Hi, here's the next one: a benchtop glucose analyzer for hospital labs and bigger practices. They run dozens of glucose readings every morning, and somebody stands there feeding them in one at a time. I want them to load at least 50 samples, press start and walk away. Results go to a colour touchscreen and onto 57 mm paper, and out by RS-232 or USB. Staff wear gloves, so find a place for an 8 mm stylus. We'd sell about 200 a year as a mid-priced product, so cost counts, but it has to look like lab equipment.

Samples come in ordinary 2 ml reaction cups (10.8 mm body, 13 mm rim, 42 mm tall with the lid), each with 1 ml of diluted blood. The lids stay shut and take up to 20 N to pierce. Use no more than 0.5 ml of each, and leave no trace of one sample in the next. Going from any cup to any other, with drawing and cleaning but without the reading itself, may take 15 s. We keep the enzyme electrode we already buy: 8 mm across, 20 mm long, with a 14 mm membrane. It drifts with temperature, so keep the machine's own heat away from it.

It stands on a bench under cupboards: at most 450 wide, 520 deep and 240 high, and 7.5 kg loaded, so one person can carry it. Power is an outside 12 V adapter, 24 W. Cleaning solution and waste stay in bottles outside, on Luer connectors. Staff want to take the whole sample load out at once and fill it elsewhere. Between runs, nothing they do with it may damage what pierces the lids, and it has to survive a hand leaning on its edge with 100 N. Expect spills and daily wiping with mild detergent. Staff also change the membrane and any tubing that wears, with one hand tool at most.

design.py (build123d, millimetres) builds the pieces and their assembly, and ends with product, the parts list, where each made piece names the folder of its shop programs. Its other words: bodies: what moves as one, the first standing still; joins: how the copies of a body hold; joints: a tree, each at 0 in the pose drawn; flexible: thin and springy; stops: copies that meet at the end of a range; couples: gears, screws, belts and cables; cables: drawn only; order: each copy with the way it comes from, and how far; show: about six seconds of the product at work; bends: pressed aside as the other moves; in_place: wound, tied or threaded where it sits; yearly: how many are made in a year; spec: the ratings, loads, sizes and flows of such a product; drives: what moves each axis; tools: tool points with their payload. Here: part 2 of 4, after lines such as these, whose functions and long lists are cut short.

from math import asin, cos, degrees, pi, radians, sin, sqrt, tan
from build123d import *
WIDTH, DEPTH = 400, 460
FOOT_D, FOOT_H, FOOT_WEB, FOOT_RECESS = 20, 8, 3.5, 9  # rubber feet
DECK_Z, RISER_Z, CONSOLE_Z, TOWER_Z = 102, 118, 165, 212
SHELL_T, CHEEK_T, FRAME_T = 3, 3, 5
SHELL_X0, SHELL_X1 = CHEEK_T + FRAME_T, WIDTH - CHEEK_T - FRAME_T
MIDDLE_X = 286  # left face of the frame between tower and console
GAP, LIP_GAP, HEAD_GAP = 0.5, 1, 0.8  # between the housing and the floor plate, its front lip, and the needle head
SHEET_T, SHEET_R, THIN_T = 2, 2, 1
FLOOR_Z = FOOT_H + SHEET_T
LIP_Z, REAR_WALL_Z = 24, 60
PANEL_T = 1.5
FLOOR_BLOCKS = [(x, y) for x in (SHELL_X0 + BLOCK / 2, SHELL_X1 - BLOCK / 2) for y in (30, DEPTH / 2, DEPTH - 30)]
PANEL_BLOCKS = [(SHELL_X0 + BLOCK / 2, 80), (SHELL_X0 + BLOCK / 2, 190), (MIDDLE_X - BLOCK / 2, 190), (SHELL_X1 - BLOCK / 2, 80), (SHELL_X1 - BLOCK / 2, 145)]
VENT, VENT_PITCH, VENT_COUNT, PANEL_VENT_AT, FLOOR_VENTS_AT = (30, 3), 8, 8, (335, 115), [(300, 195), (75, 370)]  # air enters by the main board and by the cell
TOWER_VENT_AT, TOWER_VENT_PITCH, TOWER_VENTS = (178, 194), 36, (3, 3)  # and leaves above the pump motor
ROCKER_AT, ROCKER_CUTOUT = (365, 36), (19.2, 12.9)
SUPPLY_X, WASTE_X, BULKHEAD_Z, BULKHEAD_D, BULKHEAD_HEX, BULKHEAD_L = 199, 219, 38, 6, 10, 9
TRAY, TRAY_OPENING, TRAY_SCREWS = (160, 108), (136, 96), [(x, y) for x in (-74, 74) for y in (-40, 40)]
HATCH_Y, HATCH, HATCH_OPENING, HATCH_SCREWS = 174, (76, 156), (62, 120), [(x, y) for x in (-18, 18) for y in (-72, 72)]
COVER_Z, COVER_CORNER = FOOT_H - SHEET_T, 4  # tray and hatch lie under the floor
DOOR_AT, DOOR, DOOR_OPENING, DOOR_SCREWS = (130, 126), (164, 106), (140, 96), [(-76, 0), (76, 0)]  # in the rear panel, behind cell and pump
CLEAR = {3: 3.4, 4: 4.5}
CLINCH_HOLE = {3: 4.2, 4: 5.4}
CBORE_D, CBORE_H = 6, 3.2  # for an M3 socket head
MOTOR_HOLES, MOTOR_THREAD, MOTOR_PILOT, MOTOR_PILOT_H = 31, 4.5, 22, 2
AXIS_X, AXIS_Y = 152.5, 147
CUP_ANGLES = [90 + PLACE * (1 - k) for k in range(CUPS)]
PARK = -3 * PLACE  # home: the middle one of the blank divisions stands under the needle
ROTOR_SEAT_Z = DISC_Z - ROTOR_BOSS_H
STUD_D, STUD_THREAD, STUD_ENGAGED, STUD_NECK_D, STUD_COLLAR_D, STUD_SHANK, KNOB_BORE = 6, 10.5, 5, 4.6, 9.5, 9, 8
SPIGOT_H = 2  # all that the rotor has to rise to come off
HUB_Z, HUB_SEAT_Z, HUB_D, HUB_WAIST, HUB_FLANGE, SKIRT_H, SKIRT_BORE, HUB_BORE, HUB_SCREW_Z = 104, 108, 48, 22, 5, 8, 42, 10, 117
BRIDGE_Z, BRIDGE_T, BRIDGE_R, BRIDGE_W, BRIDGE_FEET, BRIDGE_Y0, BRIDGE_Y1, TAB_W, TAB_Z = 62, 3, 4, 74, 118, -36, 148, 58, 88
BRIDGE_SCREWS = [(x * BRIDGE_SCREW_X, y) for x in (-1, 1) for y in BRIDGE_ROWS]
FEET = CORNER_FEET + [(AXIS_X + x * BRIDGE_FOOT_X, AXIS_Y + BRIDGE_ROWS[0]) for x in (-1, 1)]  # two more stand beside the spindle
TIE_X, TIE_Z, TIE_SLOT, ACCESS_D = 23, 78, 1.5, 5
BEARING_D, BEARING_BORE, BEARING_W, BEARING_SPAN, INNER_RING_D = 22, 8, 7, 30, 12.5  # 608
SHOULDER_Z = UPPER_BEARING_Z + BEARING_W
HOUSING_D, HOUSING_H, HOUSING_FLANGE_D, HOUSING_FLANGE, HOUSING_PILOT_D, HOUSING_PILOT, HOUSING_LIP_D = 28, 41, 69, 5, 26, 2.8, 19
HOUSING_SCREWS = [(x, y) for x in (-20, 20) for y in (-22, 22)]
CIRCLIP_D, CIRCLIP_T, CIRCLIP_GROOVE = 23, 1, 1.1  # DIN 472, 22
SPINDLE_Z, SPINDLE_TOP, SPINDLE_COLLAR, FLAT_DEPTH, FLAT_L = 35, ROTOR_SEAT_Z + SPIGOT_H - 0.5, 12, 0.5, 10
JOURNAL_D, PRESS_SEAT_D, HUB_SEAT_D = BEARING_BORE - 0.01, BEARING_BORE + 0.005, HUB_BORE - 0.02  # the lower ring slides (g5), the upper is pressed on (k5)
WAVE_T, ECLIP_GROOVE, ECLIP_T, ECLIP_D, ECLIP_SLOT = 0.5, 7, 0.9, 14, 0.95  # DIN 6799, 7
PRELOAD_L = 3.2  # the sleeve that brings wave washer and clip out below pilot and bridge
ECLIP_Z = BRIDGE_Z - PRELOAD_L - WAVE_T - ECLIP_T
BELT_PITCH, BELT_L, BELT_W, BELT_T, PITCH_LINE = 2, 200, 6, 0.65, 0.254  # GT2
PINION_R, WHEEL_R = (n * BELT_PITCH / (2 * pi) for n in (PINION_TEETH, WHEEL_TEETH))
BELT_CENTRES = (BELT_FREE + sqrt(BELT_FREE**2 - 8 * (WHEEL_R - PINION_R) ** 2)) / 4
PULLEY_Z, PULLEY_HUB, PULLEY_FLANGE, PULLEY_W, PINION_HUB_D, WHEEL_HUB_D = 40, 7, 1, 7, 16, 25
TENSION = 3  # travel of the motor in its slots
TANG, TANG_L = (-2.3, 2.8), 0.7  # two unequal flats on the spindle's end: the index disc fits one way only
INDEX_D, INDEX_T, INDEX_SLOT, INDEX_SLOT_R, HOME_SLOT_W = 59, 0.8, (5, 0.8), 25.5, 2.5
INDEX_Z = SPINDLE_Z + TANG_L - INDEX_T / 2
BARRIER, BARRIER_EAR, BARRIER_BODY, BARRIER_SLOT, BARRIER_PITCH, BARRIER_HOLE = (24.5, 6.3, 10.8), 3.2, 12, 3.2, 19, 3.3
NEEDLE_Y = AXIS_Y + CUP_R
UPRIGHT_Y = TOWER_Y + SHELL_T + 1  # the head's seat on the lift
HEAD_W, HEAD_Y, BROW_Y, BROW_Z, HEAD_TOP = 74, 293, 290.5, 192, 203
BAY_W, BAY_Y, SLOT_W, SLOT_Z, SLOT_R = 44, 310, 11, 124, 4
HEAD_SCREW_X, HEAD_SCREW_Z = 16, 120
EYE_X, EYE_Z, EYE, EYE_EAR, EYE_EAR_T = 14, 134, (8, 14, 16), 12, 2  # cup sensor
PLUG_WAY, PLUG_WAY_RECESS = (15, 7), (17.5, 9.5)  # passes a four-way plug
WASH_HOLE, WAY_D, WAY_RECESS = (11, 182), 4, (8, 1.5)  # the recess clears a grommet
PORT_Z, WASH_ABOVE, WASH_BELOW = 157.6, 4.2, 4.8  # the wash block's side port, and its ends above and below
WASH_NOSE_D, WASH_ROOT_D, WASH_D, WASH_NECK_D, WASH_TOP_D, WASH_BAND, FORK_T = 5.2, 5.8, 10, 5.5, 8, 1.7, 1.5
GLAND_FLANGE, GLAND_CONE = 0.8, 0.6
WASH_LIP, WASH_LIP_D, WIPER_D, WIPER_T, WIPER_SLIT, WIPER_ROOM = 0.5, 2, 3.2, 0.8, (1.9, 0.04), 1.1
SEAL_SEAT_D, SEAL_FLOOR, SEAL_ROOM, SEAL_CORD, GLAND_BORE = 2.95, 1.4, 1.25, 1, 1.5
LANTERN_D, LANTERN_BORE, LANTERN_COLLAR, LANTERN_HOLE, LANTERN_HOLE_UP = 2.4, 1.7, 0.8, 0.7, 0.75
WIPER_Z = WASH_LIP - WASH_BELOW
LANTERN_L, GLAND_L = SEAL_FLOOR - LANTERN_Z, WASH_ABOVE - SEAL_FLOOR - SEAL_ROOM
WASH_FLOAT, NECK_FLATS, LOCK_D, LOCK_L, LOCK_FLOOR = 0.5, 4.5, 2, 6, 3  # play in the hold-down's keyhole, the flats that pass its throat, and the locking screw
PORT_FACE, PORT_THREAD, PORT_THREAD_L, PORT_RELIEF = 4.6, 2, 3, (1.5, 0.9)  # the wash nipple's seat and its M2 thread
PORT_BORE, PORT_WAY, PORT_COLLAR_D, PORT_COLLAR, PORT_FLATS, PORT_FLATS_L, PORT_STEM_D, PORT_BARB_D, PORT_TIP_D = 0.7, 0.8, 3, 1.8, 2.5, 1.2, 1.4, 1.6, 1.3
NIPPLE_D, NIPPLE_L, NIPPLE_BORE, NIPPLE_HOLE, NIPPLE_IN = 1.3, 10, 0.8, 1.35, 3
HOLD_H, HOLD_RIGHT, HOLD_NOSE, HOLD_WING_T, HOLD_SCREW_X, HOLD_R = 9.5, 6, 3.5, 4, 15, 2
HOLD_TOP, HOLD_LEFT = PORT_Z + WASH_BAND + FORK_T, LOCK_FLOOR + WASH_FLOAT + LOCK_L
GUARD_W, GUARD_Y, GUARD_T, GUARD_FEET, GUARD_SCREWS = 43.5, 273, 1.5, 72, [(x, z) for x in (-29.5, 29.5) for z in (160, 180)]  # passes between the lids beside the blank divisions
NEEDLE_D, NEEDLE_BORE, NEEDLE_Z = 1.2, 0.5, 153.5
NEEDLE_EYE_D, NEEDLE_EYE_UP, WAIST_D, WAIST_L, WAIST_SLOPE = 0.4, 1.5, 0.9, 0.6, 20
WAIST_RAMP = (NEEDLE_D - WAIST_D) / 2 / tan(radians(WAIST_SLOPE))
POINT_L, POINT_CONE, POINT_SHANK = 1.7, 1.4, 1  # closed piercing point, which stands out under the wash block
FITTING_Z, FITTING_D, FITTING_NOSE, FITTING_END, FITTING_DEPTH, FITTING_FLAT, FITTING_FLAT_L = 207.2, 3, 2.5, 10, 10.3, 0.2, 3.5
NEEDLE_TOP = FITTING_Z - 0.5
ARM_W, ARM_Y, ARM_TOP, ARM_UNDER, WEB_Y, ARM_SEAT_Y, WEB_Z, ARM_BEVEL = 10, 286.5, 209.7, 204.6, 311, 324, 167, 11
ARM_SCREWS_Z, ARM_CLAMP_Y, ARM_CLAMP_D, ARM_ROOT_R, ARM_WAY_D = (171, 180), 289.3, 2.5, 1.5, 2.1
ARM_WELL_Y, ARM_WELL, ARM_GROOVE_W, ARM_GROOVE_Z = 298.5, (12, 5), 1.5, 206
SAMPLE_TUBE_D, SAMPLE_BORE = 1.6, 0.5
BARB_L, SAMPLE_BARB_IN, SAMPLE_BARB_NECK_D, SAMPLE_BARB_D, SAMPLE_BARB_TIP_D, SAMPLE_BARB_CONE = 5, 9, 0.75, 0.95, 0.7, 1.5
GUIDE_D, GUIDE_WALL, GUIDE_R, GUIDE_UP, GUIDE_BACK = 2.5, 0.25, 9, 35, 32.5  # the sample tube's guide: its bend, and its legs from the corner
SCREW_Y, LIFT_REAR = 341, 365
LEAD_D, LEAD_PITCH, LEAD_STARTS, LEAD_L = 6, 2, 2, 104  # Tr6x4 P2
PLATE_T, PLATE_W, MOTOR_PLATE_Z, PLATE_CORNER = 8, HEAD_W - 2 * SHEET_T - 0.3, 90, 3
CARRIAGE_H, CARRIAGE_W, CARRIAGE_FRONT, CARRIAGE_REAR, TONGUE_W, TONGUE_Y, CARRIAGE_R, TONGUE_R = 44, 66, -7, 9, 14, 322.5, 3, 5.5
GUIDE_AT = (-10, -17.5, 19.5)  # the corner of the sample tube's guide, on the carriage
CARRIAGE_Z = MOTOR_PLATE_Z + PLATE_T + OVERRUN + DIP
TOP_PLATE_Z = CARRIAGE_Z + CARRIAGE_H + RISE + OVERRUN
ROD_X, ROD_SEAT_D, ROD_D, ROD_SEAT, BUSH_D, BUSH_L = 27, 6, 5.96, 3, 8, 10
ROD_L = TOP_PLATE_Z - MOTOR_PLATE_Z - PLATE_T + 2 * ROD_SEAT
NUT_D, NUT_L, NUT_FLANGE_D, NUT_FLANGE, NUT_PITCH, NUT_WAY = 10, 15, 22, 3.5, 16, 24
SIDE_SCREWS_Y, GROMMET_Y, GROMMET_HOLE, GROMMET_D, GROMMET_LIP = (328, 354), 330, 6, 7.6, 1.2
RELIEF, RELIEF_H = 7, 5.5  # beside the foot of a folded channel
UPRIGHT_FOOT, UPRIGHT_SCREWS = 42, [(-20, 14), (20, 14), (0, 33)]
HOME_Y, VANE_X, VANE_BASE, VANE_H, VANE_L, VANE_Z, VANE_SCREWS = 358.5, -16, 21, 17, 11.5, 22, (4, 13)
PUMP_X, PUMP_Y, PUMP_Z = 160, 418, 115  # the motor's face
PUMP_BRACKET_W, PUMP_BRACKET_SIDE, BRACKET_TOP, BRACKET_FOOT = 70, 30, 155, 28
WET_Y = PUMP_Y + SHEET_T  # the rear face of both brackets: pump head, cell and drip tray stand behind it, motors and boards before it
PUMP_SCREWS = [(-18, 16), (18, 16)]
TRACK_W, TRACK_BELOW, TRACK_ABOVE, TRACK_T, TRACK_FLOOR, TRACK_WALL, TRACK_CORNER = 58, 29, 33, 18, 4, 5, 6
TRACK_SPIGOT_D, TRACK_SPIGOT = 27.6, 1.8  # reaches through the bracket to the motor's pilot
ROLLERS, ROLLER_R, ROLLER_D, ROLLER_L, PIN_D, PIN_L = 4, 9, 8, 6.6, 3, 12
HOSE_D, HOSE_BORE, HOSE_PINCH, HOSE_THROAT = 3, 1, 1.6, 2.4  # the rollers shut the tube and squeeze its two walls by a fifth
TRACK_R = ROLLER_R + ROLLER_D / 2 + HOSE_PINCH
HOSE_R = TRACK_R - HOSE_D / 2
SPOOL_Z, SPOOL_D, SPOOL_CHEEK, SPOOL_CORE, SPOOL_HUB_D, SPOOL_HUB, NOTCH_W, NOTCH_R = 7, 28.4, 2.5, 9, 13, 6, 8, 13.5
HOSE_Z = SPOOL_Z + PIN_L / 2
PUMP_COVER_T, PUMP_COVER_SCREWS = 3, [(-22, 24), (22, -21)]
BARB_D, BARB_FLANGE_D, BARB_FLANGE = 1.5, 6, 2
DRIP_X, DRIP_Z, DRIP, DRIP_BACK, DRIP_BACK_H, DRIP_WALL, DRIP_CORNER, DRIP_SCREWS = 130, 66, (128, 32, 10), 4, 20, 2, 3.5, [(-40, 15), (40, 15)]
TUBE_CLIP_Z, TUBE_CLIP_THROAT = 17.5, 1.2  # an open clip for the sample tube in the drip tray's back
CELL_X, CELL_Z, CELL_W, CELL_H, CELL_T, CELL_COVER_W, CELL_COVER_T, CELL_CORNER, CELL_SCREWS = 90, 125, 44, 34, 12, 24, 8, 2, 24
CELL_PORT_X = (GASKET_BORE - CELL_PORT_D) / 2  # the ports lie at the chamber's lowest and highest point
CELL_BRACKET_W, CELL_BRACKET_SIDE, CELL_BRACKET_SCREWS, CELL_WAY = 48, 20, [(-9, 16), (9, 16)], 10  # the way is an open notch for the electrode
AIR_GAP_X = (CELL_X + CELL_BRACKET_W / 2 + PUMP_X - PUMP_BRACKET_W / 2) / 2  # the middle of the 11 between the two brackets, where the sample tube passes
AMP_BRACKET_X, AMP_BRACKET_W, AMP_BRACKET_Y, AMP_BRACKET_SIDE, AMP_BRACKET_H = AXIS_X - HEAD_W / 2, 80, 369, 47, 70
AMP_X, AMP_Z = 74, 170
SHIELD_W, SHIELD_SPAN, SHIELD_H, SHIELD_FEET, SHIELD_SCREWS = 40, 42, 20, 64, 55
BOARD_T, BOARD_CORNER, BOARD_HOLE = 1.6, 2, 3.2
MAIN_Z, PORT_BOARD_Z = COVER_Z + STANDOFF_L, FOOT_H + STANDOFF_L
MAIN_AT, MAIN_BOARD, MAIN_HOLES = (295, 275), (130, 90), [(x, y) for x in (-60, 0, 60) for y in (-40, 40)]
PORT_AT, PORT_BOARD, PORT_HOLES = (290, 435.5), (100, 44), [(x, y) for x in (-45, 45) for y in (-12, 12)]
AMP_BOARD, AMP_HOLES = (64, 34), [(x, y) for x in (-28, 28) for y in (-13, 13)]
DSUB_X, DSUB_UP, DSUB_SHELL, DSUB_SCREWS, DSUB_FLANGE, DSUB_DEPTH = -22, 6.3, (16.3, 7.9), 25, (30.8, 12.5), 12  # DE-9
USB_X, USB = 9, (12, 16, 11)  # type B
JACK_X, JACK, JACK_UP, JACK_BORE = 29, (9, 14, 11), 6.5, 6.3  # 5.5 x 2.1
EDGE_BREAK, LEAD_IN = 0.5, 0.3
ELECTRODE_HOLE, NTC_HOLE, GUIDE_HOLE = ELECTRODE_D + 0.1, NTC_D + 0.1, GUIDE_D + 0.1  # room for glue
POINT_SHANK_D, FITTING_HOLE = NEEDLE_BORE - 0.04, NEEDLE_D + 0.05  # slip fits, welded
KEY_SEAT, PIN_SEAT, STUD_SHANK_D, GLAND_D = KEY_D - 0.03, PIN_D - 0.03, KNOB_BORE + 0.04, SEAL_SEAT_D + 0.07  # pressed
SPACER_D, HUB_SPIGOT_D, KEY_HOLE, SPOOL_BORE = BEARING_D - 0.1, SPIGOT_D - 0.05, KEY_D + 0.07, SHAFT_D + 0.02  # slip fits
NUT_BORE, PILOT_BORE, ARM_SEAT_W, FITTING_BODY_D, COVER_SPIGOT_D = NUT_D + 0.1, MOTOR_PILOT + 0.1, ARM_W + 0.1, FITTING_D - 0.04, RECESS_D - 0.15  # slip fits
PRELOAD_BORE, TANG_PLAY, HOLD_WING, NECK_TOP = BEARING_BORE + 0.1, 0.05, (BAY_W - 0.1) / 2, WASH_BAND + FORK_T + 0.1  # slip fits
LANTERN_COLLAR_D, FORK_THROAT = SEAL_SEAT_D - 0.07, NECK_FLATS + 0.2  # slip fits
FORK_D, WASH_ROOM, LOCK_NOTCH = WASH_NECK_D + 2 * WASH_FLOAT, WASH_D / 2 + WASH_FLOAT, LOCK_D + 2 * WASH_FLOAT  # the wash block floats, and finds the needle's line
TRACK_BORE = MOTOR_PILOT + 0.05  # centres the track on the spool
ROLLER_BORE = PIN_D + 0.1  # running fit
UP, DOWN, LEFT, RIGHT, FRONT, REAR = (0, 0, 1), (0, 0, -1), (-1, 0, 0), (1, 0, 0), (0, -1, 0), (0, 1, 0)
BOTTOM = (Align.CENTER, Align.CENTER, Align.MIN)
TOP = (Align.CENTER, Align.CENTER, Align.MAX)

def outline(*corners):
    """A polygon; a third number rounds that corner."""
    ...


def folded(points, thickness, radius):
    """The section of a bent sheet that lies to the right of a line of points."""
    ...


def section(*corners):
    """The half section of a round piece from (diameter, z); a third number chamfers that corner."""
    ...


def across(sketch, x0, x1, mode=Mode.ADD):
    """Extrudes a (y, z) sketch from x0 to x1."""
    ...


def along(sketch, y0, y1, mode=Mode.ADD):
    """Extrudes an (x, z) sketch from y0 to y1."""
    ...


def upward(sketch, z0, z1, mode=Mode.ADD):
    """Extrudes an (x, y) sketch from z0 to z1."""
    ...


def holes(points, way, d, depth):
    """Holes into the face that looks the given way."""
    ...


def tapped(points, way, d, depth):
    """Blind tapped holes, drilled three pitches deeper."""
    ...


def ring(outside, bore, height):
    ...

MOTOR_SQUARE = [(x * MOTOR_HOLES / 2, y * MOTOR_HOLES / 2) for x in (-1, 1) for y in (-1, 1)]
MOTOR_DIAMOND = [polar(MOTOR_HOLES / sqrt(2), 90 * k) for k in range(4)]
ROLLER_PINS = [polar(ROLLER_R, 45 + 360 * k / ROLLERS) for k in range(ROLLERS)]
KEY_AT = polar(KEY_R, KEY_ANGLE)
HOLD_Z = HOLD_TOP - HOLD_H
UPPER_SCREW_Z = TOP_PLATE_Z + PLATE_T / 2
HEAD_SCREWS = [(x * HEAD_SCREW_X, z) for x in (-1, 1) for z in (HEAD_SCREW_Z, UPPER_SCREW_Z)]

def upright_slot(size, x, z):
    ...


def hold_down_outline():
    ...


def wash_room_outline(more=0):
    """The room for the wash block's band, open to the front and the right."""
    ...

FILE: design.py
def make_hold_down():
    """A keyhole holds the wash block's neck; its wings fill the head's bay, which centres it. Origin: on the needle's line, underneath.

    Heel and cheek reach below the wash block and the needle's point: they strip the cup off the needle, and stop a rotor that is lifted too far.
    """
    wing = BAY_Y - NEEDLE_Y - HOLD_WING_T
    with BuildPart() as part:
        upward(hold_down_outline(), 0, HOLD_H)
        upward(wash_room_outline(), 0, HOLD_H - FORK_T, Mode.SUBTRACT)
        with BuildSketch():
            Circle(FORK_D / 2)
            Rectangle(FORK_THROAT, HOLD_NOSE, align=(Align.CENTER, Align.MAX))
        extrude(amount=HOLD_H, mode=Mode.SUBTRACT)
        holes([(-HOLD_LEFT, 0, PORT_Z - HOLD_Z)], LEFT, LOCK_D, HOLD_LEFT - WASH_ROOM + 1)
        holes([(x * HOLD_SCREW_X, wing, HOLD_H / 2) for x in (-1, 1)], FRONT, CLEAR[3], HOLD_WING_T)
    return part.part


def make_needle_guard():
    """Keeps a rotor that is pushed in wrongly off needle and wash block. Its cut edges are broken 0.3. Origin: the middle of its lower edge, on the head's front."""
    half, foot, depth, height = GUARD_W / 2, GUARD_FEET / 2, HEAD_Y - GUARD_Y, HEAD_TOP - GAP - HOLD_Z
    with BuildPart() as part:
        upward(folded([(foot, -GUARD_T), (half, -GUARD_T), (half, -depth), (-half, -depth), (-half, -GUARD_T), (-foot, -GUARD_T)], GUARD_T, GUARD_T), 0, height)
        with Locations((0, 0, BROW_Z - GAP - HOLD_Z)):  # the feet end under the head's brow
            Box(GUARD_FEET, 2 * GUARD_T, height, align=(Align.CENTER, Align.MAX, Align.MIN), mode=Mode.SUBTRACT)
        holes([(x, -GUARD_T, z - HOLD_Z) for x, z in GUARD_SCREWS], FRONT, CLEAR[3], GUARD_T)
    return part.part


def make_wash_block():
    """Its neck passes the hold-down's throat by two flats; a quarter turn traps it, and a screw in the notch keeps it from turning back. Origin: the side port's level on the needle's line."""
    with BuildPart() as part:
        revolve(section((WASH_LIP_D, -WASH_BELOW, LEAD_IN), (WASH_NOSE_D, -WASH_BELOW, LEAD_IN), (WASH_ROOT_D, -WASH_BAND), (WASH_D, -WASH_BAND), (WASH_D, WASH_BAND),
                        (WASH_NECK_D, WASH_BAND), (WASH_NECK_D, NECK_TOP), (WASH_TOP_D, NECK_TOP), (WASH_TOP_D, WASH_ABOVE), (SEAL_SEAT_D, WASH_ABOVE, LEAD_IN),
                        (SEAL_SEAT_D, WIPER_Z), (WASH_LIP_D, WIPER_Z)), Axis.Z)
        with BuildSketch(Plane.XY.offset(WASH_BAND)):
            Rectangle(WASH_D, WASH_D)
            Rectangle(WASH_D, NECK_FLATS, mode=Mode.SUBTRACT)
        extrude(amount=NECK_TOP - WASH_BAND, mode=Mode.SUBTRACT)
        with Locations((PORT_FACE, 0, 0)):
            Box(WASH_D, WASH_D, 2 * WASH_BAND, align=(Align.MIN, Align.CENTER, Align.CENTER), mode=Mode.SUBTRACT)
        with Locations((-LOCK_FLOOR, 0, 0)):
            Box(WASH_D, LOCK_NOTCH, 2 * WASH_BAND, align=(Align.MAX, Align.CENTER, Align.CENTER), mode=Mode.SUBTRACT)
        holes([(PORT_FACE, 0, 0)], RIGHT, PORT_THREAD, PORT_FACE)
    return part.part


def make_wiper():
    """A slit silicone disc, drawn as sold. The bore presses its slit shut; the needle spreads it, and it closes again under the raised point."""
    with BuildPart() as part:
        with BuildSketch():
            Circle(WIPER_D / 2)
            Rectangle(*WIPER_SLIT, mode=Mode.SUBTRACT)
        extrude(amount=WIPER_T)
    return part.part


def make_lantern():
    """Keeps wiper and O-ring apart. The rinse runs down outside it, in through its foot on to the needle's point, and up inside to the eye."""
    under = LANTERN_L - LANTERN_COLLAR
    with BuildPart() as part:
        revolve(section((LANTERN_BORE, 0), (LANTERN_D, 0), (LANTERN_D, under), (LANTERN_COLLAR_D, under), (LANTERN_COLLAR_D, LANTERN_L), (LANTERN_BORE, LANTERN_L)), Axis.Z)
        holes([(LANTERN_D / 2, 0, LANTERN_HOLE_UP)], RIGHT, LANTERN_HOLE, LANTERN_D)
    return part.part


PORT_BARB_Z, PORT_END = PORT_COLLAR + BARB_L - SAMPLE_BARB_CONE, PORT_COLLAR + BARB_L


def make_wash_nipple():
    """Screwed into the wash block with 0.02 N m, a quarter of what the thread bears, so that its shoulder beds in the flat and seals; the wash tube goes over its barb. Origin: the shoulder."""
    relief_d, relief = PORT_RELIEF
    with BuildPart() as part:
        revolve(section((PORT_WAY, -PORT_THREAD_L), (PORT_THREAD, -PORT_THREAD_L, LEAD_IN), (PORT_THREAD, -relief), (relief_d, -relief), (relief_d, 0), (PORT_COLLAR_D, 0), (PORT_COLLAR_D, PORT_COLLAR),
                        (PORT_STEM_D, PORT_COLLAR), (PORT_STEM_D, PORT_BARB_Z), (PORT_BARB_D, PORT_BARB_Z), (PORT_TIP_D, PORT_END), (PORT_BORE, PORT_END), (PORT_BORE, PORT_COLLAR), (PORT_WAY, PORT_COLLAR)), Axis.Z)
        with BuildSketch(Plane.XY.offset(PORT_COLLAR)):  # flats for a spanner
            Rectangle(2 * PORT_COLLAR_D, PORT_COLLAR_D)
            Rectangle(PORT_FLATS, PORT_COLLAR_D, mode=Mode.SUBTRACT)
        extrude(amount=-PORT_FLATS_L, mode=Mode.SUBTRACT)
    return part.part


WAIST = [(d, NEEDLE_EYE_UP + z) for d, z in ((NEEDLE_D, -WAIST_L / 2 - WAIST_RAMP), (WAIST_D, -WAIST_L / 2), (WAIST_D, WAIST_L / 2), (NEEDLE_D, WAIST_L / 2 + WAIST_RAMP))]


def make_needle():
    """Its eye lies in a polished waist, which spares the wiper; raised, eye and point both stand between the wash block's seals."""
    length = NEEDLE_TOP - NEEDLE_Z
    with BuildPart() as part:
        revolve(section((NEEDLE_BORE, 0), (NEEDLE_D, 0), *WAIST, (NEEDLE_D, length), (NEEDLE_BORE, length)), Axis.Z)
        holes([(NEEDLE_D / 2, 0, NEEDLE_EYE_UP)], RIGHT, NEEDLE_EYE_D, NEEDLE_D)
    return part.part


def make_nipple():
    return ring(NIPPLE_D, NIPPLE_BORE, NIPPLE_L)


def make_needle_point():
    with BuildPart() as part:
        revolve(section((0, -POINT_L), (0.1, -POINT_L), (NEEDLE_D, POINT_CONE - POINT_L), (NEEDLE_D, 0), (POINT_SHANK_D, 0), (POINT_SHANK_D, POINT_SHANK), (0, POINT_SHANK)), Axis.Z)
    return part.part


def make_needle_fitting():
    """An elbow with the needle in its side and a barb in its end; the set screw bears on the flat, and so squares the needle."""
    floor = FITTING_END - FITTING_DEPTH
    with BuildPart() as part:
        revolve(section((0, -FITTING_NOSE), (FITTING_BODY_D, -FITTING_NOSE, LEAD_IN), (FITTING_BODY_D, FITTING_END, 0.2), (NIPPLE_HOLE, FITTING_END), (NIPPLE_HOLE, floor), (0, floor)), Axis.Z)
        holes([(0, -FITTING_BODY_D / 2, 0)], FRONT, FITTING_HOLE, FITTING_BODY_D / 2)
        with Locations((FITTING_BODY_D / 2 - FITTING_FLAT, 0, FITTING_END)):
            Box(FITTING_FLAT, FITTING_D, FITTING_FLAT_L, align=(Align.MIN, Align.CENTER, Align.MAX), mode=Mode.SUBTRACT)
    return part.part


BARB_SHAPE = [(SAMPLE_BARB_NECK_D, 0), (SAMPLE_BARB_NECK_D, BARB_L - SAMPLE_BARB_CONE), (SAMPLE_BARB_D, BARB_L - SAMPLE_BARB_CONE), (SAMPLE_BARB_TIP_D, BARB_L)]


def make_sample_barb():
    """The sample tube is pushed over it up to the shoulder, which is its origin."""
    with BuildPart() as part:
        revolve(section((SAMPLE_BORE, -SAMPLE_BARB_IN), (NIPPLE_D, -SAMPLE_BARB_IN), (NIPPLE_D, 0), *BARB_SHAPE, (SAMPLE_BORE, BARB_L)), Axis.Z)
    return part.part


def make_gland():
    """Pushed into the wash block up to its flange, and prised out to change O-ring and wiper. Origin: the flange's face."""
    with BuildPart() as part:
        revolve(section((GLAND_BORE, -GLAND_L), (GLAND_D, -GLAND_L, 0.15), (GLAND_D, 0), (WASH_NOSE_D, 0), (WASH_NOSE_D, GLAND_FLANGE, GLAND_CONE), (GLAND_BORE, GLAND_FLANGE)), Axis.Z)
    return part.part


def arm_outline():
    nose, web, top, under = ARM_Y - ARM_SEAT_Y, WEB_Y - ARM_SEAT_Y, ARM_TOP - WEB_Z, ARM_UNDER - WEB_Z
    return outline((0, 0), (0, top - ARM_BEVEL), (-ARM_BEVEL, top), (nose, top), (nose, under), (web, under, ARM_ROOT_R), (web, 0))


def arm_ways():
    """The open well in which the sample tube is pushed on to the barb, and the narrow groove that then grips it."""
    well = ARM_WELL_Y - ARM_SEAT_Y
    with BuildSketch() as groove:
        SlotCenterPoint((0, well / 2), (0, well), ARM_GROOVE_W)
    return [upright_slot(ARM_WELL, 0, well), groove.sketch]


def make_needle_arm():
    """Origin: the lower edge of its seat on the carriage."""
    nose, web, top = ARM_Y - ARM_SEAT_Y, WEB_Y - ARM_SEAT_Y, ARM_TOP - WEB_Z
    axis = FITTING_Z - WEB_Z
    screws = [(0, web, z - WEB_Z) for z in ARM_SCREWS_Z]
    with BuildPart() as part:
        across(arm_outline(), -ARM_W / 2, ARM_W / 2)
        for way in arm_ways():
            upward(way, ARM_GROOVE_Z - WEB_Z, top, Mode.SUBTRACT)
        holes([(0, nose, axis)], FRONT, FITTING_D, NEEDLE_Y + FITTING_END - ARM_Y)
        holes([(0, nose, axis)], FRONT, ARM_WAY_D, ARM_WELL_Y - ARM_Y)
        holes([(-ARM_W / 2, ARM_CLAMP_Y - ARM_SEAT_Y, axis)], LEFT, ARM_CLAMP_D, ARM_W / 2)
        holes(screws, FRONT, CLEAR[3], -web)
        holes(screws, FRONT, CBORE_D, CBORE_H)
    return part.part


# ================================================================ Floor plate and rear panel
def on_board(at, points):
    return [(at[0] + x, at[1] + y) for x, y in points]


BOARD_TOP = PORT_BOARD_Z + BOARD_T
HATCH_AT = (AXIS_X, HATCH_Y)
STANDOFFS, COVER_SCREWS = on_board(PORT_AT, PORT_HOLES), on_board(MAIN_AT, TRAY_SCREWS) + on_board(HATCH_AT, HATCH_SCREWS)
MODULE_SCREWS = {"bridge": on_board((AXIS_X, AXIS_Y), BRIDGE_SCREWS), "upright": on_board((AXIS_X, UPRIGHT_Y), UPRIGHT_SCREWS),
                 "pump": [(PUMP_X + x, WET_Y - y) for x, y in PUMP_SCREWS], "cell": [(CELL_X + x, WET_Y - y) for x, y in CELL_BRACKET_SCREWS]}
DSUB_AT, USB_AT, JACK_AT = (PORT_AT[0] + DSUB_X, BOARD_TOP + DSUB_UP), (PORT_AT[0] + USB_X, BOARD_TOP + USB[2] / 2), (PORT_AT[0] + JACK_X, BOARD_TOP + JACK_UP)
DSUB_POSTS = [(DSUB_AT[0] + x * DSUB_SCREWS / 2, DSUB_AT[1]) for x in (-1, 1)]
BULKHEADS = [(SUPPLY_X, BULKHEAD_Z), (WASTE_X, BULKHEAD_Z)]


def dsub_outline(more):
    (w, h), lean = DSUB_SHELL, DSUB_SHELL[1] * tan(radians(10))
    x, y = w / 2 + more, h / 2 + more
    return outline((lean - x, -y, 2), (x - lean, -y, 2), (x, y, 2), (-x, y, 2))


def make_floor_plate():
    """Carries every module; its rear wall holds the ports. The cut edges that a hand meets are broken 0.3."""
    front = SHELL_T + LIP_GAP
    on_top, on_wall = (lambda points: [(x, y, FLOOR_Z) for x, y in points]), (lambda points: [(x, DEPTH, z) for x, z in points])
    with BuildPart() as part:
        across(folded([(DEPTH, REAR_WALL_Z), (DEPTH, FOOT_H), (front, FOOT_H), (front, LIP_Z)], SHEET_T, SHEET_R), SHELL_X0 + GAP, SHELL_X1 - GAP)
        holes(on_top(FEET), UP, CLINCH_HOLE[4], SHEET_T)
        holes(on_top(STANDOFFS + COVER_SCREWS), UP, CLINCH_HOLE[3], SHEET_T)
        holes(on_top(sum(MODULE_SCREWS.values(), [])), UP, CLEAR[4], SHEET_T)
        holes(on_top(FLOOR_BLOCKS), UP, CLEAR[3], SHEET_T)
        with BuildSketch(Plane.XY.offset(FOOT_H)):
            with Locations(*FLOOR_VENTS_AT), GridLocations(VENT_PITCH, 0, VENT_COUNT, 1):
                SlotOverall(*VENT, rotation=90)
            for at, opening in ((MAIN_AT, TRAY_OPENING), (HATCH_AT, HATCH_OPENING)):
                with Locations(at):
                    RectangleRounded(*opening, COVER_CORNER)
        extrude(amount=SHEET_T, mode=Mode.SUBTRACT)
        with BuildSketch() as ports:
            with Locations(ROCKER_AT):
                Rectangle(*ROCKER_CUTOUT)
            with Locations(USB_AT):
                RectangleRounded(USB[0] + 1, USB[2] + 1, 0.5)
            with Locations(DSUB_AT):
                add(dsub_outline(1.8))  # passes the hood of a DE-9 plug
        along(ports.sketch, DEPTH - SHEET_T, DEPTH, Mode.SUBTRACT)
        holes(on_wall(DSUB_POSTS), REAR, BOARD_HOLE, SHEET_T)
        holes(on_wall([JACK_AT]), REAR, JACK[0] + 1, SHEET_T)
        holes(on_wall(BULKHEADS), REAR, BULKHEAD_D + 0.4, SHEET_T)
    return part.part


def cover_outline(size, screws):
    with BuildSketch() as shape:
        RectangleRounded(*size, COVER_CORNER)
        with Locations(*screws):
            Circle(CLEAR[3] / 2, mode=Mode.SUBTRACT)
    return shape.sketch


def make_board_tray():
    """Carries the main board, and comes out through the floor with it."""
    with BuildPart() as part:
        upward(cover_outline(TRAY, TRAY_SCREWS), 0, SHEET_T)
        with Locations(*MAIN_HOLES):
            Hole(CLINCH_HOLE[3] / 2)
    return part.part


def make_belt_hatch():
    """Comes off to change or tension the belt, and to reach the index disc and its light barrier."""
    with BuildPart() as part:
        upward(cover_outline(HATCH, HATCH_SCREWS), 0, SHEET_T)
    return part.part


def make_rear_panel():
    """Comes off to reach the amplifier, the lift and the connector board. Its cut edges are broken 0.3 on both faces."""
    left, step, right = SHELL_X0 + GAP, MIDDLE_X - GAP, SHELL_X1 - GAP
    low, middle, high = REAR_WALL_Z + GAP, CONSOLE_Z - SHELL_T - GAP, TOWER_Z - SHELL_T - GAP
    with BuildPart() as part:
        with BuildSketch() as plan:
            add(outline((left, low, 1), (right, low, 1), (right, middle, 1), (step, middle), (step, high, 1), (left, high, 1)))
            with Locations(*PANEL_BLOCKS):
                Circle(CLEAR[3] / 2, mode=Mode.SUBTRACT)
            with Locations(PANEL_VENT_AT), GridLocations(VENT_PITCH, 0, VENT_COUNT, 1):
                SlotOverall(*VENT, rotation=90, mode=Mode.SUBTRACT)
            with Locations(TOWER_VENT_AT), GridLocations(TOWER_VENT_PITCH, VENT_PITCH, *TOWER_VENTS):
                SlotOverall(*VENT, mode=Mode.SUBTRACT)
            with Locations(DOOR_AT):
                RectangleRounded(*DOOR_OPENING, COVER_CORNER, mode=Mode.SUBTRACT)
                with Locations(*DOOR_SCREWS):
                    Circle(CLINCH_HOLE[3] / 2, mode=Mode.SUBTRACT)
        along(plan.sketch, -PANEL_T, 0)
    return part.part


def make_service_door():
    """Comes off by two thumb screws for a new membrane, pump tube or sample tube."""
    with BuildPart() as part:
        along(cover_outline(DOOR, DOOR_SCREWS), 0, PANEL_T)
    return part.part


# ================================================================ Carousel drive; x and y are taken from the spindle
BRIDGE_H = BRIDGE_Z - FLOOR_Z
BARRIER_SCREWS_Z = [INDEX_Z + z * BARRIER_PITCH / 2 for z in (-1, 1)]
WHEEL_SCREW_Z = PULLEY_Z + PULLEY_HUB / 2
SPINDLE_THREAD, INDEX_THREAD = 8, 7


def make_bridge():
    """A hat section for spindle and motor; its tab ties the spindle to the lift."""
    half, foot, back = BRIDGE_W / 2, BRIDGE_FEET / 2, UPRIGHT_Y - AXIS_Y
    on_top = lambda points: [(x, y, BRIDGE_H) for x, y in points]
    with BuildPart() as part:
        along(folded([(-foot, BRIDGE_T), (-half, BRIDGE_T), (-half, BRIDGE_H), (half, BRIDGE_H), (half, BRIDGE_T), (foot, BRIDGE_T)], BRIDGE_T, BRIDGE_R), BRIDGE_Y0, BRIDGE_Y1)
        across(folded([(BRIDGE_Y1, BRIDGE_H), (back - BRIDGE_T, BRIDGE_H), (back - BRIDGE_T, TAB_Z - FLOOR_Z)], BRIDGE_T, BRIDGE_R), -TAB_W / 2, TAB_W / 2)
        holes(on_top([(0, 0)]), UP, HOUSING_PILOT_D + 0.3, BRIDGE_T)
        holes(on_top(HOUSING_SCREWS), UP, CLINCH_HOLE[4], BRIDGE_T)
        with BuildSketch(Plane.XY.offset(BRIDGE_H)), Locations((0, BELT_CENTRES)):
            SlotCenterToCenter(TENSION, MOTOR_PILOT + 0.4, rotation=90)
            with Locations(*MOTOR_SQUARE):
                SlotCenterToCenter(TENSION, CLEAR[3], rotation=90)
        extrude(amount=-BRIDGE_T, mode=Mode.SUBTRACT)
        holes([(x, y, BRIDGE_T) for x, y in BRIDGE_SCREWS], UP, CLINCH_HOLE[4], BRIDGE_T)
        holes([(half, 0, z - FLOOR_Z) for z in BARRIER_SCREWS_Z], RIGHT, CLINCH_HOLE[3], BRIDGE_T)
        holes([(-half, 0, z - FLOOR_Z) for z in BARRIER_SCREWS_Z], LEFT, ACCESS_D, BRIDGE_T)  # for the key to the light barrier's screws
        with BuildSketch(Plane.XZ.offset(-back)), Locations((0, TIE_Z - FLOOR_Z)), GridLocations(2 * TIE_X, 0, 2, 1):
            SlotCenterToCenter(TIE_SLOT, CLEAR[3], rotation=90)
        extrude(amount=BRIDGE_T, mode=Mode.SUBTRACT)
    return part.part


def make_bearing_housing():
    groove = BEARING_SPAN + BEARING_W
    with BuildPart() as part:
        revolve(section((HOUSING_LIP_D, -HOUSING_PILOT), (HOUSING_PILOT_D, -HOUSING_PILOT, EDGE_BREAK), (HOUSING_PILOT_D, 0), (HOUSING_FLANGE_D, 0, EDGE_BREAK),
                        (HOUSING_FLANGE_D, HOUSING_FLANGE, EDGE_BREAK), (HOUSING_D, HOUSING_FLANGE), (HOUSING_D, HOUSING_H, EDGE_BREAK), (BEARING_D, HOUSING_H, EDGE_BREAK),
                        (BEARING_D, groove + CIRCLIP_GROOVE), (CIRCLIP_D, groove + CIRCLIP_GROOVE), (CIRCLIP_D, groove), (BEARING_D, groove), (BEARING_D, 0), (HOUSING_LIP_D, 0)), Axis.Z)
        holes([(x, y, HOUSING_FLANGE) for x, y in HOUSING_SCREWS], UP, CLEAR[4], HOUSING_FLANGE)
    return part.part


def make_bearing_spacer():
    length = BEARING_SPAN - BEARING_W
    with BuildPart() as part:
        revolve(section((HOUSING_LIP_D, 0), (SPACER_D, 0, LEAD_IN), (SPACER_D, length, LEAD_IN), (HOUSING_LIP_D, length)), Axis.Z)
    return part.part


def make_preload_sleeve():
    with BuildPart() as part:
        revolve(section((PRELOAD_BORE, -PRELOAD_L), (SPINDLE_COLLAR, -PRELOAD_L), (SPINDLE_COLLAR, 0, LEAD_IN), (PRELOAD_BORE, 0, LEAD_IN)), Axis.Z)
    return part.part


SPINDLE_FLATS = [(BEARING_BORE / 2 - FLAT_DEPTH, WHEEL_SCREW_Z - SPINDLE_Z), (HUB_BORE / 2 - FLAT_DEPTH, HUB_SCREW_Z - SPINDLE_Z)]  # from the axis, and height

def make_spindle():
    clip, collar, seat, top = (z - SPINDLE_Z for z in (ECLIP_Z, SHOULDER_Z, HUB_SEAT_Z, SPINDLE_TOP))
    with BuildPart() as part:
        revolve(section((0, 0), (JOURNAL_D, 0, LEAD_IN), (JOURNAL_D, clip), (ECLIP_GROOVE, clip), (ECLIP_GROOVE, clip + ECLIP_SLOT), (JOURNAL_D, clip + ECLIP_SLOT),
                        (JOURNAL_D, collar - BEARING_W), (PRESS_SEAT_D, collar - BEARING_W), (PRESS_SEAT_D, collar),
                        (SPINDLE_COLLAR, collar), (SPINDLE_COLLAR, seat), (HUB_SEAT_D, seat), (HUB_SEAT_D, top, EDGE_BREAK), (0, top)), Axis.Z)
        with Locations(*[(0, -r, z) for r, z in SPINDLE_FLATS]):
            Box(SPINDLE_COLLAR, 2 * FLAT_DEPTH, FLAT_L, align=(Align.CENTER, Align.MAX, Align.CENTER), mode=Mode.SUBTRACT)
        for y, side in zip(TANG, (Align.MAX, Align.MIN)):
            with Locations((0, y, 0)):
                Box(BEARING_BORE, BEARING_BORE, TANG_L, align=(Align.CENTER, side, Align.MIN), mode=Mode.SUBTRACT)
        tapped([(0, 0, top)], UP, STUD_D, SPINDLE_THREAD)
        tapped([(0, 0, 0)], DOWN, 3, INDEX_THREAD)
    return part.part


def make_hub():
    seat, face = HUB_SEAT_Z - HUB_Z, ROTOR_SEAT_Z - HUB_Z
    under = face - HUB_FLANGE
    with BuildPart() as part:
        revolve(section((SKIRT_BORE, 0), (HUB_D, 0, EDGE_BREAK), (HUB_D, SKIRT_H), (HUB_WAIST, SKIRT_H), (HUB_WAIST, under), (HUB_D, under), (HUB_D, face, EDGE_BREAK), (HUB_SPIGOT_D, face),
                        (HUB_SPIGOT_D, face + SPIGOT_H, EDGE_BREAK), (HUB_BORE, face + SPIGOT_H), (HUB_BORE, seat, EDGE_BREAK), (SKIRT_BORE, seat)), Axis.Z)
        holes([(*KEY_AT, face)], UP, KEY_SEAT, HUB_FLANGE)
        holes([(0, -HUB_WAIST / 2, HUB_SCREW_Z - HUB_Z)], FRONT, 4, HUB_WAIST / 2)
    return part.part


def make_index_disc():
    """One slot is in the light barrier whenever a cup is under the needle, and the wide one at home."""
    with BuildPart() as part:
        with BuildSketch():
            Circle(INDEX_D / 2)
            with BuildSketch(mode=Mode.SUBTRACT):
                Circle((JOURNAL_D + TANG_PLAY) / 2)
                with Locations((0, sum(TANG) / 2)):
                    Rectangle(INDEX_D, TANG[1] - TANG[0] + TANG_PLAY, mode=Mode.INTERSECT)
            with Locations(*[Rot(0, 0, a - 90) * Pos(INDEX_SLOT_R, 0) for a in CUP_ANGLES]):
                SlotOverall(*INDEX_SLOT, mode=Mode.SUBTRACT)
            with Locations(Rot(0, 0, -PARK) * Pos(INDEX_SLOT_R, 0)):
                SlotOverall(INDEX_SLOT[0], HOME_SLOT_W, mode=Mode.SUBTRACT)
        extrude(amount=INDEX_T / 2, both=True)
    return part.part


def make_pulley(teeth, bore, hub_d):
    tip = teeth * BELT_PITCH / (2 * pi) - PITCH_LINE
    with BuildPart() as part:
        Cylinder(hub_d / 2, PULLEY_HUB, align=BOTTOM)
        with Locations((0, 0, PULLEY_HUB), (0, 0, PULLEY_HUB + PULLEY_FLANGE + PULLEY_W)):
            Cylinder(max(tip + 2, hub_d / 2), PULLEY_FLANGE, align=BOTTOM)
        with BuildSketch(Plane.XY.offset(PULLEY_HUB + PULLEY_FLANGE)):
            Circle(tip)
            with PolarLocations(tip - 0.2, teeth):
                Circle(0.56, mode=Mode.SUBTRACT)
        extrude(amount=PULLEY_W)
        Hole(bore / 2)
        holes([(0, -hub_d / 2, PULLEY_HUB / 2)], FRONT, 3, hub_d / 2)
    return part.part


def belt_outline(more):
    big, small, lean = WHEEL_R - PITCH_LINE + more, PINION_R - PITCH_LINE + more, degrees(asin((WHEEL_R - PINION_R) / BELT_CENTRES))
    with BuildSketch() as shape:
        with BuildLine():
            wheel = CenterArc((0, 0), big, 180 - lean, 180 + 2 * lean)
            pinion = CenterArc((0, BELT_CENTRES), small, lean, 180 - 2 * lean)
            Line(wheel @ 1, pinion @ 0)
            Line(pinion @ 1, wheel @ 0)
        make_face()
    return shape.sketch


def make_belt():
    with BuildPart() as part:
        upward(belt_outline(BELT_T), 0, BELT_W)
        upward(belt_outline(0), 0, BELT_W, Mode.SUBTRACT)
    return part.part


# ================================================================ Needle lift; x and y are taken from the lead screw, or from the web's face
PLATE_FRONT, PLATE_REAR = UPRIGHT_Y + SHEET_T - SCREW_Y, LIFT_REAR - SCREW_Y
PLATE_LEVELS = (MOTOR_PLATE_Z + PLATE_T / 2, UPPER_SCREW_Z)
RODS = [(-ROD_X, 0), (ROD_X, 0)]
NUT_SCREWS = [(-NUT_PITCH / 2, 0), (NUT_PITCH / 2, 0)]
HOME_SCREWS = [(x * BARRIER_PITCH / 2, HOME_Y - SCREW_Y) for x in (-1, 1)]
SIDE_HOLES = [(side * PLATE_W / 2, y - SCREW_Y, PLATE_T / 2) for side in (-1, 1) for y in SIDE_SCREWS_Y]
THREAD_L = 7  # of the blind M3 holes


def channel(width, side, height, foot):
    """A channel that stands on a foot folded from its web; the web's face is y = 0."""
    half = width / 2
    upward(folded([(half, side), (half, 0), (-half, 0), (-half, side)], SHEET_T, SHEET_R), 0, height)
    Box(width, SHEET_T + SHEET_R, RELIEF_H, align=(Align.CENTER, Align.MIN, Align.MIN), mode=Mode.SUBTRACT)
    across(folded([(foot, 0), (0, 0), (0, RELIEF_H)], SHEET_T, SHEET_R), RELIEF - half, half - RELIEF)


def make_upright():
    half, height = HEAD_W / 2, TOP_PLATE_Z + PLATE_T - FLOOR_Z
    on_web = lambda points: [(x, 0, z - FLOOR_Z) for x, z in points]
    with BuildPart() as part:
        channel(HEAD_W, LIFT_REAR - UPRIGHT_Y, height, UPRIGHT_FOOT)
        slot, foot = SLOT_W / 2 + 0.5, SLOT_Z - FLOOR_Z - 2
        along(outline((-slot, height), (-slot, foot, 1), (slot, foot, 1), (slot, height)), 0, SHEET_T, Mode.SUBTRACT)
        holes(on_web([p for p in HEAD_SCREWS if p[1] == UPPER_SCREW_Z]), FRONT, CLEAR[3], SHEET_T)
        holes(on_web([p for p in HEAD_SCREWS if p[1] == HEAD_SCREW_Z] + [(-TIE_X, TIE_Z), (TIE_X, TIE_Z)]), FRONT, CLINCH_HOLE[3], SHEET_T)
        holes(on_web([WASH_HOLE]), FRONT, GROMMET_HOLE, SHEET_T)
        along(upright_slot(PLUG_WAY, EYE_X, EYE_Z - FLOOR_Z), 0, SHEET_T, Mode.SUBTRACT)
        holes([(half, y - UPRIGHT_Y, z - FLOOR_Z) for y in SIDE_SCREWS_Y for z in PLATE_LEVELS], RIGHT, CLEAR[3], HEAD_W)
        holes([(half, GROMMET_Y - UPRIGHT_Y, WASH_HOLE[1] - FLOOR_Z)], RIGHT, GROMMET_HOLE, SHEET_T)
        across(upright_slot(PLUG_WAY, GROMMET_Y - UPRIGHT_Y, EYE_Z - FLOOR_Z), half - SHEET_T, half, Mode.SUBTRACT)
        holes([(x, y, SHEET_T) for x, y in UPRIGHT_SCREWS], UP, CLINCH_HOLE[4], SHEET_T)
    return part.part


def plate_outline():
    half = PLATE_W / 2
    return outline((-half, PLATE_FRONT, PLATE_CORNER), (half, PLATE_FRONT, PLATE_CORNER), (half, PLATE_REAR, 1), (-half, PLATE_REAR, 1))


def end_plate():
    """What the two plates of the lift share: the outline, the rods' screw holes and the threads in the sides."""
    upward(plate_outline(), 0, PLATE_T)
    holes([(x, y, PLATE_T) for x, y in RODS], UP, CLEAR[3], PLATE_T)
    tapped(SIDE_HOLES[:2], LEFT, 3, THREAD_L)
    tapped(SIDE_HOLES[2:], RIGHT, 3, THREAD_L)


def make_motor_plate():
    on_top = lambda points: [(x, y, PLATE_T) for x, y in points]
    with BuildPart() as part:
        end_plate()
        Hole(PILOT_BORE / 2)
        holes(on_top(RODS), UP, ROD_SEAT_D, ROD_SEAT)
        holes(on_top(MOTOR_SQUARE), UP, CLEAR[3], PLATE_T)
        holes(on_top(MOTOR_SQUARE), UP, CBORE_D, CBORE_H)
    return part.part


def make_top_plate():
    with BuildPart() as part:
        end_plate()
        with BuildSketch():
            SlotCenterPoint((0, PLATE_FRONT), (0, 0), NUT_WAY)
        extrude(amount=PLATE_T, mode=Mode.SUBTRACT)
        holes([(x, y, 0) for x, y in RODS], DOWN, ROD_SEAT_D, ROD_SEAT)
        holes([(x, y, 0) for x, y in HOME_SCREWS], DOWN, 3, PLATE_T)
        tapped([(x * HEAD_SCREW_X, PLATE_FRONT, PLATE_T / 2) for x in (-1, 1)], FRONT, 3, THREAD_L)
    return part.part


def make_guide_rod():
    with BuildPart() as part:
        revolve(section((0, 0), (ROD_D, 0, LEAD_IN), (ROD_D, ROD_L, LEAD_IN), (0, ROD_L)), Axis.Z)
        tapped([(0, 0, 0)], DOWN, 3, THREAD_L)
        tapped([(0, 0, ROD_L)], UP, 3, THREAD_L)
    return part.part


ARM_HOLES = [(0, ARM_SEAT_Y - SCREW_Y, z - CARRIAGE_Z) for z in ARM_SCREWS_Z]
VANE_HOLES = [(VANE_X, CARRIAGE_REAR, VANE_Z + z) for z in VANE_SCREWS]
GUIDE_SEAT, GUIDE_SEAT_L = (GUIDE_AT[0], CARRIAGE_REAR, GUIDE_AT[2]), CARRIAGE_REAR - CARRIAGE_FRONT + TONGUE_R


def carriage_outline():
    half, tongue, nose = CARRIAGE_W / 2, TONGUE_W / 2, TONGUE_Y - SCREW_Y
    return outline((-half, CARRIAGE_REAR, CARRIAGE_R), (-half, CARRIAGE_FRONT, CARRIAGE_R), (-tongue, CARRIAGE_FRONT, TONGUE_R), (-tongue, nose), (tongue, nose),
                   (tongue, CARRIAGE_FRONT, TONGUE_R), (half, CARRIAGE_FRONT, CARRIAGE_R), (half, CARRIAGE_REAR, CARRIAGE_R))


def make_carriage():
    with BuildPart() as part:
        upward(carriage_outline(), 0, CARRIAGE_H)
        with Locations((0, ARM_SEAT_Y - SCREW_Y, 0)):  # the groove that squares the arm
            Box(ARM_SEAT_W, ARM_SEAT_Y - TONGUE_Y, CARRIAGE_H, align=(Align.CENTER, Align.MAX, Align.MIN), mode=Mode.SUBTRACT)
        Hole(NUT_BORE / 2)
        with Locations(*RODS):
            Hole(BUSH_D / 2)
        tapped([(x, y, CARRIAGE_H) for x, y in NUT_SCREWS], UP, 3, THREAD_L + 1)
        tapped(ARM_HOLES, FRONT, 3, THREAD_L + 0.5)
        tapped(VANE_HOLES, REAR, 3, THREAD_L + 1)
        holes([GUIDE_SEAT], REAR, GUIDE_HOLE, GUIDE_SEAT_L)
    return part.part


def make_tube_guide():
    """A new sample tube is pushed down it from under the head's cap, and comes out over the pump bracket at the service door. Origin: the corner of its two legs."""
    with BuildPart() as part:
        with BuildLine() as path:
            FilletPolyline((0, 0, GUIDE_UP), (0, 0, 0), (0, GUIDE_BACK, 0), radius=GUIDE_R)
        with BuildSketch(Plane.XY.offset(GUIDE_UP)):
            Circle(GUIDE_D / 2)
            Circle(GUIDE_D / 2 - GUIDE_WALL, mode=Mode.SUBTRACT)
        sweep(path=path.wire())
    return part.part


def make_lift_vane():
    with BuildPart() as part:
        upward(folded([(THIN_T / 2, VANE_L), (THIN_T / 2, 0), (-VANE_BASE, 0)], THIN_T, THIN_T), 0, VANE_H)
        holes([(VANE_X, 0, z) for z in VANE_SCREWS], FRONT, CLEAR[3], THIN_T)
    return part.part


def make_lead_nut():
    with BuildPart() as part:
        Cylinder(NUT_D / 2, NUT_L - NUT_FLANGE, align=TOP)
        Cylinder(NUT_FLANGE_D / 2, NUT_FLANGE, align=BOTTOM)
        Hole(LEAD_D / 2)
        with Locations(*NUT_SCREWS):
            Hole(CLEAR[3] / 2)
    return part.part


# ================================================================ Pump; z runs along the shaft, y is up
def on_bracket(z0, points):
    """(x, z) points on the web of the pump's or the cell's bracket, from its middle at one height. Seen from the rear, x runs to the right."""
    return [(x, 0, z0 + z - FLOOR_Z) for x, z in points]


def make_pump_bracket():
    """Carries the pump, and sheds its motor's heat."""
    with BuildPart() as part:
        channel(PUMP_BRACKET_W, PUMP_BRACKET_SIDE, BRACKET_TOP - FLOOR_Z, BRACKET_FOOT)
        holes(on_bracket(PUMP_Z, [(0, 0)]), FRONT, TRACK_SPIGOT_D + 0.4, SHEET_T)
        holes(on_bracket(PUMP_Z, MOTOR_DIAMOND), FRONT, CLEAR[3], SHEET_T)
        holes(on_bracket(DRIP_Z, [(PUMP_X - DRIP_X + x, z) for x, z in DRIP_SCREWS[:1]]), FRONT, CLINCH_HOLE[3], SHEET_T)
        holes([(x, y, SHEET_T) for x, y in PUMP_SCREWS], UP, CLINCH_HOLE[4], SHEET_T)
    return part.part


TUBE_CLIP = (AIR_GAP_X - DRIP_X, 0, TUBE_CLIP_Z)


def basin_outline():
    half = DRIP[0] / 2 - DRIP_WALL
    return outline(*[(x, y, DRIP_CORNER) for x, y in ((-half, DRIP_BACK), (half, DRIP_BACK), (half, DRIP[1] - DRIP_WALL), (-half, DRIP[1] - DRIP_WALL))])


def make_drip_tray():
    """Holds 25 ml of what cell and pump may spill; the sample tube is stretched through a throat into the seat in its back. Origin: the middle of its lower edge on the brackets."""
    width, depth, height = DRIP
    with BuildPart() as part:
        across(outline((0, 0), (depth, 0), (depth, height), (DRIP_BACK, height), (DRIP_BACK, DRIP_BACK_H), (0, DRIP_BACK_H)), -width / 2, width / 2)
        upward(basin_outline(), DRIP_WALL, height, Mode.SUBTRACT)
        holes([(x, DRIP_BACK, z) for x, z in DRIP_SCREWS], REAR, CLEAR[3], DRIP_BACK)
        holes([TUBE_CLIP], FRONT, SAMPLE_TUBE_D, DRIP_BACK)
        with Locations(TUBE_CLIP):
            Box(TUBE_CLIP_THROAT, DRIP_BACK, DRIP_BACK_H, align=(Align.CENTER, Align.MIN, Align.MIN), mode=Mode.SUBTRACT)
    return part.part


def pump_outline():
    half = TRACK_W / 2
    return outline(*[(x, y, TRACK_CORNER) for x, y in ((-half, -TRACK_BELOW), (half, -TRACK_BELOW), (half, TRACK_ABOVE), (-half, TRACK_ABOVE))])


def track_outline():
    top = TRACK_ABOVE - TRACK_WALL
    with BuildSketch() as shape:
        with BuildLine():
            FilletPolyline((TRACK_R, 0), (TRACK_R, top), (-TRACK_R, top), (-TRACK_R, 0), radius=4)
            CenterArc((0, 0), TRACK_R, 180, 180)
        make_face()
    return shape.sketch


HOSE_SEATS, HOSE_SEAT_L = [(x * HOSE_R, TRACK_ABOVE, HOSE_Z - SHEET_T) for x in (-1, 1)], TRACK_WALL + 4
TRACK_SCREWS = [p for p in MOTOR_DIAMOND if p[1] < TRACK_R]  # the fourth stands in the pocket


def make_pump_track():
    """The rollers pinch the tube against this U; its ends are stretched through two throats into round seats."""
    with BuildPart() as part:
        upward(pump_outline(), 0, TRACK_T)
        Cylinder(TRACK_SPIGOT_D / 2, TRACK_SPIGOT, align=TOP)
        upward(track_outline(), TRACK_FLOOR, TRACK_T, Mode.SUBTRACT)
        holes(HOSE_SEATS, REAR, HOSE_D, HOSE_SEAT_L)
        with Locations(*HOSE_SEATS):
            Box(HOSE_THROAT, 2 * HOSE_SEAT_L, TRACK_T, align=BOTTOM, mode=Mode.SUBTRACT)
        Hole(TRACK_BORE / 2)
        with Locations(*MOTOR_DIAMOND):
            Hole(CLEAR[3] / 2)
        holes([(x, y, TRACK_T) for x, y in TRACK_SCREWS], UP, CBORE_D, TRACK_T - TRACK_FLOOR)
        tapped([(x, y, TRACK_T) for x, y in PUMP_COVER_SCREWS], UP, 3, THREAD_L + 1)
    return part.part


def make_pump_cover():
    with BuildPart() as part:
        upward(pump_outline(), 0, PUMP_COVER_T)
        Hole(SPOOL_HUB_D / 2 + 1)
        with Locations(*PUMP_COVER_SCREWS):
            Hole(CLEAR[3] / 2)
    return part.part


def make_pump_spool():
    """Its cheeks reach almost to the track and keep the tube on the rollers; a new tube is laid in the notch and wound in by one turn."""
    inner, top = PIN_L - SPOOL_CHEEK, PIN_L + SPOOL_HUB
    with BuildPart() as part:
        revolve(section((SPOOL_BORE, 0), (SPOOL_D, 0, LEAD_IN), (SPOOL_D, SPOOL_CHEEK), (SPOOL_CORE, SPOOL_CHEEK), (SPOOL_CORE, inner), (SPOOL_D, inner),
                        (SPOOL_D, PIN_L, LEAD_IN), (SPOOL_HUB_D, PIN_L), (SPOOL_HUB_D, top, LEAD_IN), (SPOOL_BORE, top)), Axis.Z)
        holes([(x, y, PIN_L) for x, y in ROLLER_PINS], UP, PIN_SEAT, PIN_L)
        holes([(0, -NOTCH_R, PIN_L)], UP, NOTCH_W, SPOOL_CHEEK)
        holes([(0, SPOOL_HUB_D / 2, PIN_L + SPOOL_HUB / 2)], REAR, 3, SPOOL_HUB_D / 2)
    return part.part


def make_pump_roller():
    with BuildPart() as part:
        revolve(section((ROLLER_BORE, -ROLLER_L / 2), (ROLLER_D, -ROLLER_L / 2, LEAD_IN), (ROLLER_D, ROLLER_L / 2, LEAD_IN), (ROLLER_BORE, ROLLER_L / 2)), Axis.Z)
    return part.part


def make_pump_tube():
    with BuildPart() as part:
        with BuildLine() as path:
            Line((-HOSE_R, TRACK_ABOVE), (-HOSE_R, 0))
            CenterArc((0, 0), HOSE_R, 180, 180)
            Line((HOSE_R, 0), (HOSE_R, TRACK_ABOVE))
        with BuildSketch(Plane((-HOSE_R, TRACK_ABOVE, 0), z_dir=FRONT)):
            Circle(HOSE_D / 2)
            Circle(HOSE_BORE / 2, mode=Mode.SUBTRACT)
        sweep(path=path.wire())
    return part.part


def make_tube_connector():
    top = BARB_FLANGE + BARB_L
    with BuildPart() as part:
        revolve(section((NIPPLE_BORE, -BARB_L), (BARB_D, -BARB_L, 0.2), (BARB_D, 0), (BARB_FLANGE_D, 0), (BARB_FLANGE_D, BARB_FLANGE), (BARB_D, BARB_FLANGE), (BARB_D, top, 0.2), (NIPPLE_BORE, top)), Axis.Z)
    return part.part


# ================================================================ Measuring cell and amplifier; z runs rearward, and the cell's x is up
CELL_HOLES = [(0, y * CELL_SCREWS / 2) for y in (-1, 1)]
CELL_PORT_Z, SIDE_PORT_L = CELL_COVER_T / 2, CELL_COVER_W / 2 - CELL_PORT_X
SHIELD_HOLES = [(0, y * SHIELD_SCREWS / 2) for y in (-1, 1)]


def make_amplifier_bracket():
    """Holds the amplifier above and before all that is wet. Origin: its outer corner, level with the board's middle."""
    with BuildPart() as part:
        upward(folded([(-AMP_BRACKET_W, 0), (0, 0), (0, -AMP_BRACKET_SIDE)], SHEET_T, SHEET_R), -AMP_BRACKET_H / 2, AMP_BRACKET_H / 2)
        holes([(0, y - AMP_BRACKET_Y, UPPER_SCREW_Z - AMP_Z) for y in SIDE_SCREWS_Y], RIGHT, CLEAR[3], SHEET_T)
        holes([(AMP_X - AMP_BRACKET_X + x, 0, z) for x, z in AMP_HOLES + SHIELD_HOLES], REAR, CLINCH_HOLE[3], SHEET_T)
    return part.part
